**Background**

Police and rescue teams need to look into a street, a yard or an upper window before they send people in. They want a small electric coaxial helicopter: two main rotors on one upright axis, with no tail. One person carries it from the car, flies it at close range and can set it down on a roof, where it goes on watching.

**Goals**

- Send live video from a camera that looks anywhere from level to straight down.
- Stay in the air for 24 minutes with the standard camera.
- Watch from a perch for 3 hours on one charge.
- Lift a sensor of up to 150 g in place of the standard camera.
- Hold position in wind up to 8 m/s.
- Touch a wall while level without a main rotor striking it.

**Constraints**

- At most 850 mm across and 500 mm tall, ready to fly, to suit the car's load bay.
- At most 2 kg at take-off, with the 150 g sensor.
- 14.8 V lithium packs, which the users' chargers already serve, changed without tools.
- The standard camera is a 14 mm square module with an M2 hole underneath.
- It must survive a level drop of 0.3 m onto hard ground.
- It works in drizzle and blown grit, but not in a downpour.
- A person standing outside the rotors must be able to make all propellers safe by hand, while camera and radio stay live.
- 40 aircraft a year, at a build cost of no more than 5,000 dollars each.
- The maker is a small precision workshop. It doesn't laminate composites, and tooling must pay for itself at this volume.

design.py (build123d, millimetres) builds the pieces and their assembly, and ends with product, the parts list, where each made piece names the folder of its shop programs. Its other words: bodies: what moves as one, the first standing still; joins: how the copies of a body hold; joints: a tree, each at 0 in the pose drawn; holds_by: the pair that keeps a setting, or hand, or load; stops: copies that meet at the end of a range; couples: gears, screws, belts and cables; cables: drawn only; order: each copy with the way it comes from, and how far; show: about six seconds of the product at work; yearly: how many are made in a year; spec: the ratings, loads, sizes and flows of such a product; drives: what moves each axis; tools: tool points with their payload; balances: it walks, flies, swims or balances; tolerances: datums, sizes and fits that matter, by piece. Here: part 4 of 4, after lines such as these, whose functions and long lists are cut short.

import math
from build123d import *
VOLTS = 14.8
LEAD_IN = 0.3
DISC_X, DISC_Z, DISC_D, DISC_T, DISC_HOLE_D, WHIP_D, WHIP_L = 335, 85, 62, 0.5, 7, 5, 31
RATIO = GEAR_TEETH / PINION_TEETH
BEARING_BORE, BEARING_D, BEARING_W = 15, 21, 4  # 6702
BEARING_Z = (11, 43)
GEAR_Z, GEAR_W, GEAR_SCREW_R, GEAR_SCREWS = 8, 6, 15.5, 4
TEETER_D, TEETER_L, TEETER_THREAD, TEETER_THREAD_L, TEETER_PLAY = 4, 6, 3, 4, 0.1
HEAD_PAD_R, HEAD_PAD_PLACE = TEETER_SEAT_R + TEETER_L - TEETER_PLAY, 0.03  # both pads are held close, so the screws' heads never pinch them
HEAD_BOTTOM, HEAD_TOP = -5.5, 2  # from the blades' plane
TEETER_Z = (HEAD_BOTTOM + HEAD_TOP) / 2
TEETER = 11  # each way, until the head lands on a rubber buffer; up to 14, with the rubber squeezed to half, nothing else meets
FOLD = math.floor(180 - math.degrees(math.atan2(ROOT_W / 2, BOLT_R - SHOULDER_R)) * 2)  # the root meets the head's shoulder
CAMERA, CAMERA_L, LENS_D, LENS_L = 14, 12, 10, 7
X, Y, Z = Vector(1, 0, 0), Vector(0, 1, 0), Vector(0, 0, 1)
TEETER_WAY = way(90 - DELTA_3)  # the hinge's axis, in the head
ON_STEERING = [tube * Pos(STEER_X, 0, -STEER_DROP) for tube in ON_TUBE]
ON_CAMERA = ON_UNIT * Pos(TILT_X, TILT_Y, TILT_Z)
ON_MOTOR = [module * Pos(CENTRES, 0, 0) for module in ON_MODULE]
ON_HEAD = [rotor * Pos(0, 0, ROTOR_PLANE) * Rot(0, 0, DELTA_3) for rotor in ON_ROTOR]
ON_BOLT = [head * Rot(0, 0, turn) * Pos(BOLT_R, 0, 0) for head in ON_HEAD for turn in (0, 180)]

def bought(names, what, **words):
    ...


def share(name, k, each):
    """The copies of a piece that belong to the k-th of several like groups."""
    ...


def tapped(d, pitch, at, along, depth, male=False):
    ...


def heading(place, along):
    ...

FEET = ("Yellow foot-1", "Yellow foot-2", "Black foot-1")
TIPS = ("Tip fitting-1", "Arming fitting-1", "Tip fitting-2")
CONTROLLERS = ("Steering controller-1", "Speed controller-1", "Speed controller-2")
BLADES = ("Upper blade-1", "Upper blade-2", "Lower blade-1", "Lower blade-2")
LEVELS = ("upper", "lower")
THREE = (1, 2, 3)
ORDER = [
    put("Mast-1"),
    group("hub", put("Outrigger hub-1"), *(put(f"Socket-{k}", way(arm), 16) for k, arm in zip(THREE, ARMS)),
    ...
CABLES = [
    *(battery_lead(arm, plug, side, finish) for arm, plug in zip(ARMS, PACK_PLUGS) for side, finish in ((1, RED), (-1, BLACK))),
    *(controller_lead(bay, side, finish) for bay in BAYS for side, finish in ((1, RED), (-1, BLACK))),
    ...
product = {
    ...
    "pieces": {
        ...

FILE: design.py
        **bought("Camera", "video camera 14 x 14 with lens, 5 V 0.6 W", finish="#c8c8c4 paint", grams=5, threads=[tapped(2, 0.4, -Z * CAMERA / 2, Z, 3.5)]),
        **bought("Range finder", "laser range sensor module, 5 V 0.1 W", finish="black plastic", grams=1),
        **bought("Battery", "lithium battery pack 14.8 V 1800 mAh in a hard case, with protection, thermistor and XT30 socket", finish="#625e58 plastic", grams=166),
        **bought("Battery plug", "XT30 plug 30 A", finish="#d04a68 plastic", material="PA6", grams=1.5),
        **bought("Speed controller", "freewheeling, non-regenerative brushless speed controller 14.8 V 20 A", finish="blue plastic", grams=8),
        **bought("Steering controller", "three-channel freewheeling, non-regenerative brushless speed controller 14.8 V 3 x 5 A", finish="blue plastic", grams=6),
        **bought("Command radio", "command radio module 868 MHz with antenna, 5 V 0.8 W", finish="steel", grams=14),
        **bought("Video transmitter", "video transmitter module 2.4 GHz, 5 V 1.5 W", finish="steel", grams=16),
        **bought("Satellite receiver", "satellite receiver module, 5 V 0.2 W", finish="steel", grams=10),
        **bought("Satellite antenna", "ceramic patch antenna 18 x 18", finish="#c8b090 plastic", grams=8),
        **bought("Video antenna", "quarter-wave whip antenna 2.4 GHz with M5 bulkhead", finish="brass", grams=2.5,
                 threads=[tapped(WHIP_D, 0.8, Z * 7, -Z, 6, male=True)]),
        **bought("Coax coupler", "MMCX coaxial coupler, 50 ohm", finish="brass", grams=0.8),
        **bought("Warning lamp", "amber LED marker lamp 14.8 V 0.3 W", finish="#c8502a plastic", grams=1.5),
        **bought("Arming socket", "two-pole keyed push-pull socket 30 V 1 A", finish="black plastic", material="PA6", grams=0.6),
        **bought("Arming plug", "two-pole keyed push-pull shorting plug with latch, 30 V 1 A", finish="#b83a26 plastic", material="PA6", grams=1),
        **bought("Lead grommet", "rubber grommet 5 x 7", finish="black rubber", material="rubber EPDM", grams=0.2),
        **bought("Damper", "silicone damping grommet M3", finish="#3070c0 rubber", material="silicone", grams=0.15),
        **bought("Teeter screw", "shoulder screw 4 x 6 with M3 thread, stainless", finish="stainless steel", material="stainless steel 304", grams=1.2,
                 threads=[tapped(TEETER_THREAD, 0.5, -Z * TEETER_L, -Z, TEETER_THREAD_L, male=True)]),
        **bought("Teeter bush", "wrapped plain bush 4 x 5.5 x 4, PTFE lined", finish="bronze", grams=0.3),
        **bought("Nose weight", "ground tungsten rod 1.6 x 150, ISO 6848 WP", finish="steel", material="tungsten", grams=5.8),
        **bought("Blade bush", "plain bronze bush 3 x 4.5 x 4", finish="bronze", grams=0.25),
        **bought("Pivot pin", "ISO2338 3x6"),
        **bought("Pod screw, Radio screw, Cap screw, Housing screw, Servo screw, Ring screw, Cage screw", "TAPPING 2.2x6.5"),
        **bought("Clamp screw, Mast clamp screw, Motor guard screw", "TAPPING 2.2x9.5"),
        # no steel stands near the compass: the screws on the posts are brass
        **bought("Compass screw", "TAPPING 2.2x16", material="brass C260", finish="brass"),
        **bought("Compass pin screw, Post cap screw", "TAPPING 2.2x6.5", material="brass C260", finish="brass"),
        **bought("Socket pin screw", "ISO4762 M2x4"), **bought("Hub pin screw", "ISO7380 M2.5x5"), **bought("Plate pin screw, Pod pin screw", "ISO7380 M2.5x6"),
        **bought("Lock screw", "ISO7380 M2.5x4"), **bought("Pinch screw, Collar pinch screw", "ISO4762 M2.5x8"),
        **bought("Pod carrier screw", "ISO4026 M2.5x6"), **bought("Collar pin screw", "ISO7045 M2.5x6"),
        **bought("Shaft set screw", "ISO4026 M2x3"), **bought("Steering motor screw", "ISO4762 M2x5"), **bought("Propeller screw, Collar screw", "ISO4762 M2x8"),
        **bought("Gear screw", "ISO4762 M2x10"), **bought("Main motor screw, Power board screw", "ISO7380 M3x6"), **bought("Flight board screw", "ISO7380 M3x8"),
        **bought("Blade bolt", "ISO7380 M3x16"), **bought("Blade nut", "ISO10511 M3"), **bought("Antenna nut", "ISO4035 M5"),
        **bought("Shell screw", "ISO7045 M2x6"), **bought("Camera screw", "ISO7045 M2x4"), **bought("Cradle screw", "ISO10642 M2x5"),
        **bought("Board insert", "INSERT M3x4"), **bought("Shell insert", "INSERT M2x3"), **bought("Pod carrier insert", "INSERT M2.5x4")},
    "bodies": {
        "frame": ["Mast-1"],
        **{f"{level} rotor": [f"Rotor hub-{k}", f"Main gear-{k}", f"Teeter buffer-{k}", *share("Bearing outer ring", k, 2), *share("Gear screw", k, GEAR_SCREWS),
                              *share("Teeter screw", k, 2)] for k, level in enumerate(LEVELS, 1)},
        **{f"{level} head": [f"Rotor head-{k}", f"Blade strap-{k}", *share("Teeter bush", k, 2), *share("Blade bolt", k, 2), *share("Blade nut", k, 2)]
           for k, level in enumerate(LEVELS, 1)},
        **{f"{level} motor": [f"Main motor bell-{k}", f"Pinion-{k}"] for k, level in enumerate(LEVELS, 1)},
        **{f"blade {k}": [name, f"Blade bush-{k}", f"Nose weight-{k}"] for k, name in enumerate(BLADES, 1)},
        **{f"steering {k}": [*(f"{name}-{k}" for name in ("Steering motor bell", "Propeller shaft", "Propeller", "Propeller screw")), *share("Shaft set screw", k, 2)]
           for k in THREE},
        "camera": ["Camera cradle-1", "Servo output-1", "Servo horn-1", "Cradle screw-1", "Camera-1", "Camera screw-1"]},
    # Screws in metal and in inserts are set with thread locker. Metal in metal is bonded with retaining compound, nylon with epoxy.
    "joins": [
        ["Outrigger hub-1", "Mast-1", "glue"], ["Mast clamp-1", "Mast-1", "clamp"], ["Payload collar-1", "Mast-1", "clamp"],
        *([f"Rotor sleeve-{k}", f"Motor plate-{k}", "glue"] for k in (1, 2)), *([f"Rotor sleeve-{k}", "Mast-1", "glue"] for k in (1, 2)),
        *([f"Pinion-{k}", f"Main motor bell-{k}", "press"] for k in (1, 2)), *([f"Teeter buffer-{k}", f"Rotor hub-{k}", "press"] for k in (1, 2)),
        *([f"Bearing outer ring-{n}", f"Rotor hub-{k}", "press"] for k in (1, 2) for n in (2 * k - 1, 2 * k)),
        *([f"Teeter bush-{n}", f"Rotor head-{k}", "press"] for k in (1, 2) for n in (2 * k - 1, 2 * k)),
        *([name, f"Nose weight-{k}", "overmould"] for k, name in enumerate(BLADES, 1)),
        *([f"Blade bush-{k}", name, "press"] for k, name in enumerate(BLADES, 1)), ["Servo horn-1", "Servo output-1", "press"],
        *([f"Socket-{k}", "Outrigger hub-1", "glue"] for k in THREE), *([f"Socket-{k}", f"Arm tube-{k}", "clamp"] for k in THREE),
        *([f"{a}-{k}", f"{b}-{k}", "glue"] for k in THREE for a, b in (
            ("Knee", "Arm tube"), ("Inner strut", "Knee"), ("Inner strut", "Foot core"), ("Outer strut", "Foot core"))),
        *([TIPS[k - 1], f"{name}-{k}", "glue"] for k in THREE for name in ("Arm tube", "Outer strut", "Post")),
        *([FEET[k - 1], f"Foot core-{k}", "glue"] for k in THREE),
        *([f"Guard rod-{k}", f"Post cap-{n}", "glue"] for k in THREE for n in (k, k % 3 + 1)),
        *([f"Clamp cap-{n}", f"Arm tube-{k}", "clamp"] for k in THREE for n in range(3 * k - 2, 3 * k + 1)),
        *([f"Battery lid-{k}", f"Battery box-{k}", "snap"] for k in THREE),
        # plugs hold by their sprung contacts, and are pulled by hand
        *([f"Battery plug-{k}", f"Battery-{k}", "press"] for k in THREE), ["Arming plug-1", "Arming socket-1", "press"],
        *([f"Port bush-{k}", "Mast-1", "glue"] for k in (1, 2)), *([f"Hub bush-{k}", "Outrigger hub-1", "glue"] for k in THREE),
        *([f"Lead bush-{k}", f"Arm tube-{k}", "glue"] for k in THREE), *([f"Seam seal-{k}", f"Shell-{k}", "glue"] for k in THREE),
        ["Compass case-1", "Post-1", "glue"], ["Antenna holder-1", "Inner strut-3", "glue"], ["Antenna holder-1", "Outer strut-3", "glue"],
        # controllers, patch antenna, coupler and range finder stick on double-sided tape, and peel off
        *([name, "Board carrier-1", "glue"] for name in CONTROLLERS),
        ["Satellite antenna-1", "Pod carrier-1", "glue"], ["Coax coupler-1", "Outrigger hub-1", "glue"], ["Range finder-1", "Camera housing-1", "glue"],
        # the knurled inserts are melted in with a hot tip
        *([name, "Board carrier-1", "press"] for name in share("Board insert", 1, 8) + share("Shell insert", 1, 6)),
        *([name, "Pod carrier-1", "press"] for name in share("Pod carrier insert", 1, 2)),
        ["Warning lamp-1", "Pod carrier-1", "glue"], ["Arming socket-1", "Arming fitting-1", "glue"], ["Pivot pin-1", "Camera housing-1", "glue"]],
    "joints": [
        *({"name": f"{level} rotor", "type": "hinge", "on": "frame", "moves": f"{level} rotor", "at": list(head.position), "axis": list(heading(head, Z))}
          for level, head in zip(LEVELS, ON_HEAD)),
        *({"name": f"{level} motor", "type": "hinge", "on": "frame", "moves": f"{level} motor", "at": list(motor.position), "axis": list(heading(motor, Z))}
          for level, motor in zip(LEVELS, ON_MOTOR)),
        # the air and the blades' own pull set the teeter
        *({"name": f"{level} teeter", "type": "hinge", "on": f"{level} rotor", "moves": f"{level} head", "at": list((head * Pos(0, 0, TEETER_Z)).position),
           "axis": list(heading(head, TEETER_WAY)), "range": [-TEETER, TEETER], "holds_by": "load"} for level, head in zip(LEVELS, ON_HEAD)),
        # bolt and lock nut squeeze each root between head and strap; in flight the blades swing out by their own pull
        *({"name": f"fold {k}", "type": "hinge", "on": f"{LEVELS[k > 2]} head", "moves": f"blade {k}", "at": list(bolt.position), "axis": [0, 0, 1],
           "range": [-FOLD, FOLD], "holds_by": [f"Rotor head-{1 + (k > 2)}", BLADES[k - 1]]} for k, bolt in enumerate(ON_BOLT, 1)),
        *({"name": f"steering {k}", "type": "hinge", "on": "frame", "moves": f"steering {k}", "at": list(motor.position), "axis": [0, 0, -1]}
          for k, motor in zip(THREE, ON_STEERING)),
        {"name": "camera tilt", "type": "hinge", "on": "frame", "moves": "camera", "at": list(ON_CAMERA.position), "axis": [1, 0, 0], "range": [0, 90]}],
    "stops": [
        *({"joint": f"fold {k}", "at": end, "between": [name, f"Rotor head-{1 + (k > 2)}"]} for k, name in enumerate(BLADES, 1) for end in (-FOLD, FOLD)),
        *({"joint": f"{level} teeter", "at": end, "between": [f"Rotor head-{k}", f"Teeter buffer-{k}"]} for k, level in enumerate(LEVELS, 1) for end in (-TEETER, TEETER))],
    "couples": [{"follows": f"{level} motor", "drive": f"{level} rotor", "ratio": -RATIO, "between": [f"Pinion-{k}", f"Main gear-{k}"]}
                for k, level in enumerate(LEVELS, 1)],
    "drives": [
        *({"joint": f"{level} rotor", "by": [f"Main motor stator-{k}", f"Main motor bell-{k}"], "rated": 0.3, "peak": 0.55, "speed": 2700 * 6}
          for k, level in enumerate(LEVELS, 1)),
        *({"joint": f"steering {k}", "by": [f"Steering motor stator-{k}", f"Steering motor bell-{k}"], "rated": 0.006, "peak": 0.012, "speed": 24000 * 6} for k in THREE),
        {"joint": "camera tilt", "by": ["Servo case-1", "Servo output-1"], "rated": 0.05, "peak": 0.1, "speed": 60}],
    "tools": [{"on": "Camera-1", "at": list((ON_CAMERA * Pos(0, -CAMERA_L / 2 - LENS_L, 0)).position), "payload_kg": 0.15}],
    "tolerances": {
        "Rotor hub": {"features": [{"at": [0, 0, z + BEARING_W / 2], "size": "JS6"} for z in BEARING_Z]},
        "Rotor head": {"features": [{"at": list(side * HEAD_PAD_R + Z * (HEAD_TOP - LEAD_IN)), "place": HEAD_PAD_PLACE} for side in (TEETER_WAY, -TEETER_WAY)]}},
    "cables": CABLES,
    "order": ORDER,
    "show": [
        {"move": {"upper rotor": 360, "lower rotor": 360}, "seconds": 1.5},
        {"move": {"upper rotor": 1080, "lower rotor": 1080, "steering 1": 1440, "steering 2": 1440, "steering 3": 1440, "camera tilt": 90}, "seconds": 2, "steady": True},
        {"move": {"upper rotor": 1800, "lower rotor": 1800, "steering 1": 3600, "steering 2": 2160, "steering 3": 2160, "camera tilt": 30}, "seconds": 2, "steady": True},
        {"move": {"upper rotor": 2160, "lower rotor": 2160, "steering 1": 3960, "steering 2": 3240, "steering 3": 3240, "camera tilt": 0}, "seconds": 1.5}],
    "spec": {"size": [730, None, 440], "grams": 1500, "volts": VOLTS, "watts": 190, "run_hours": 0.4}}
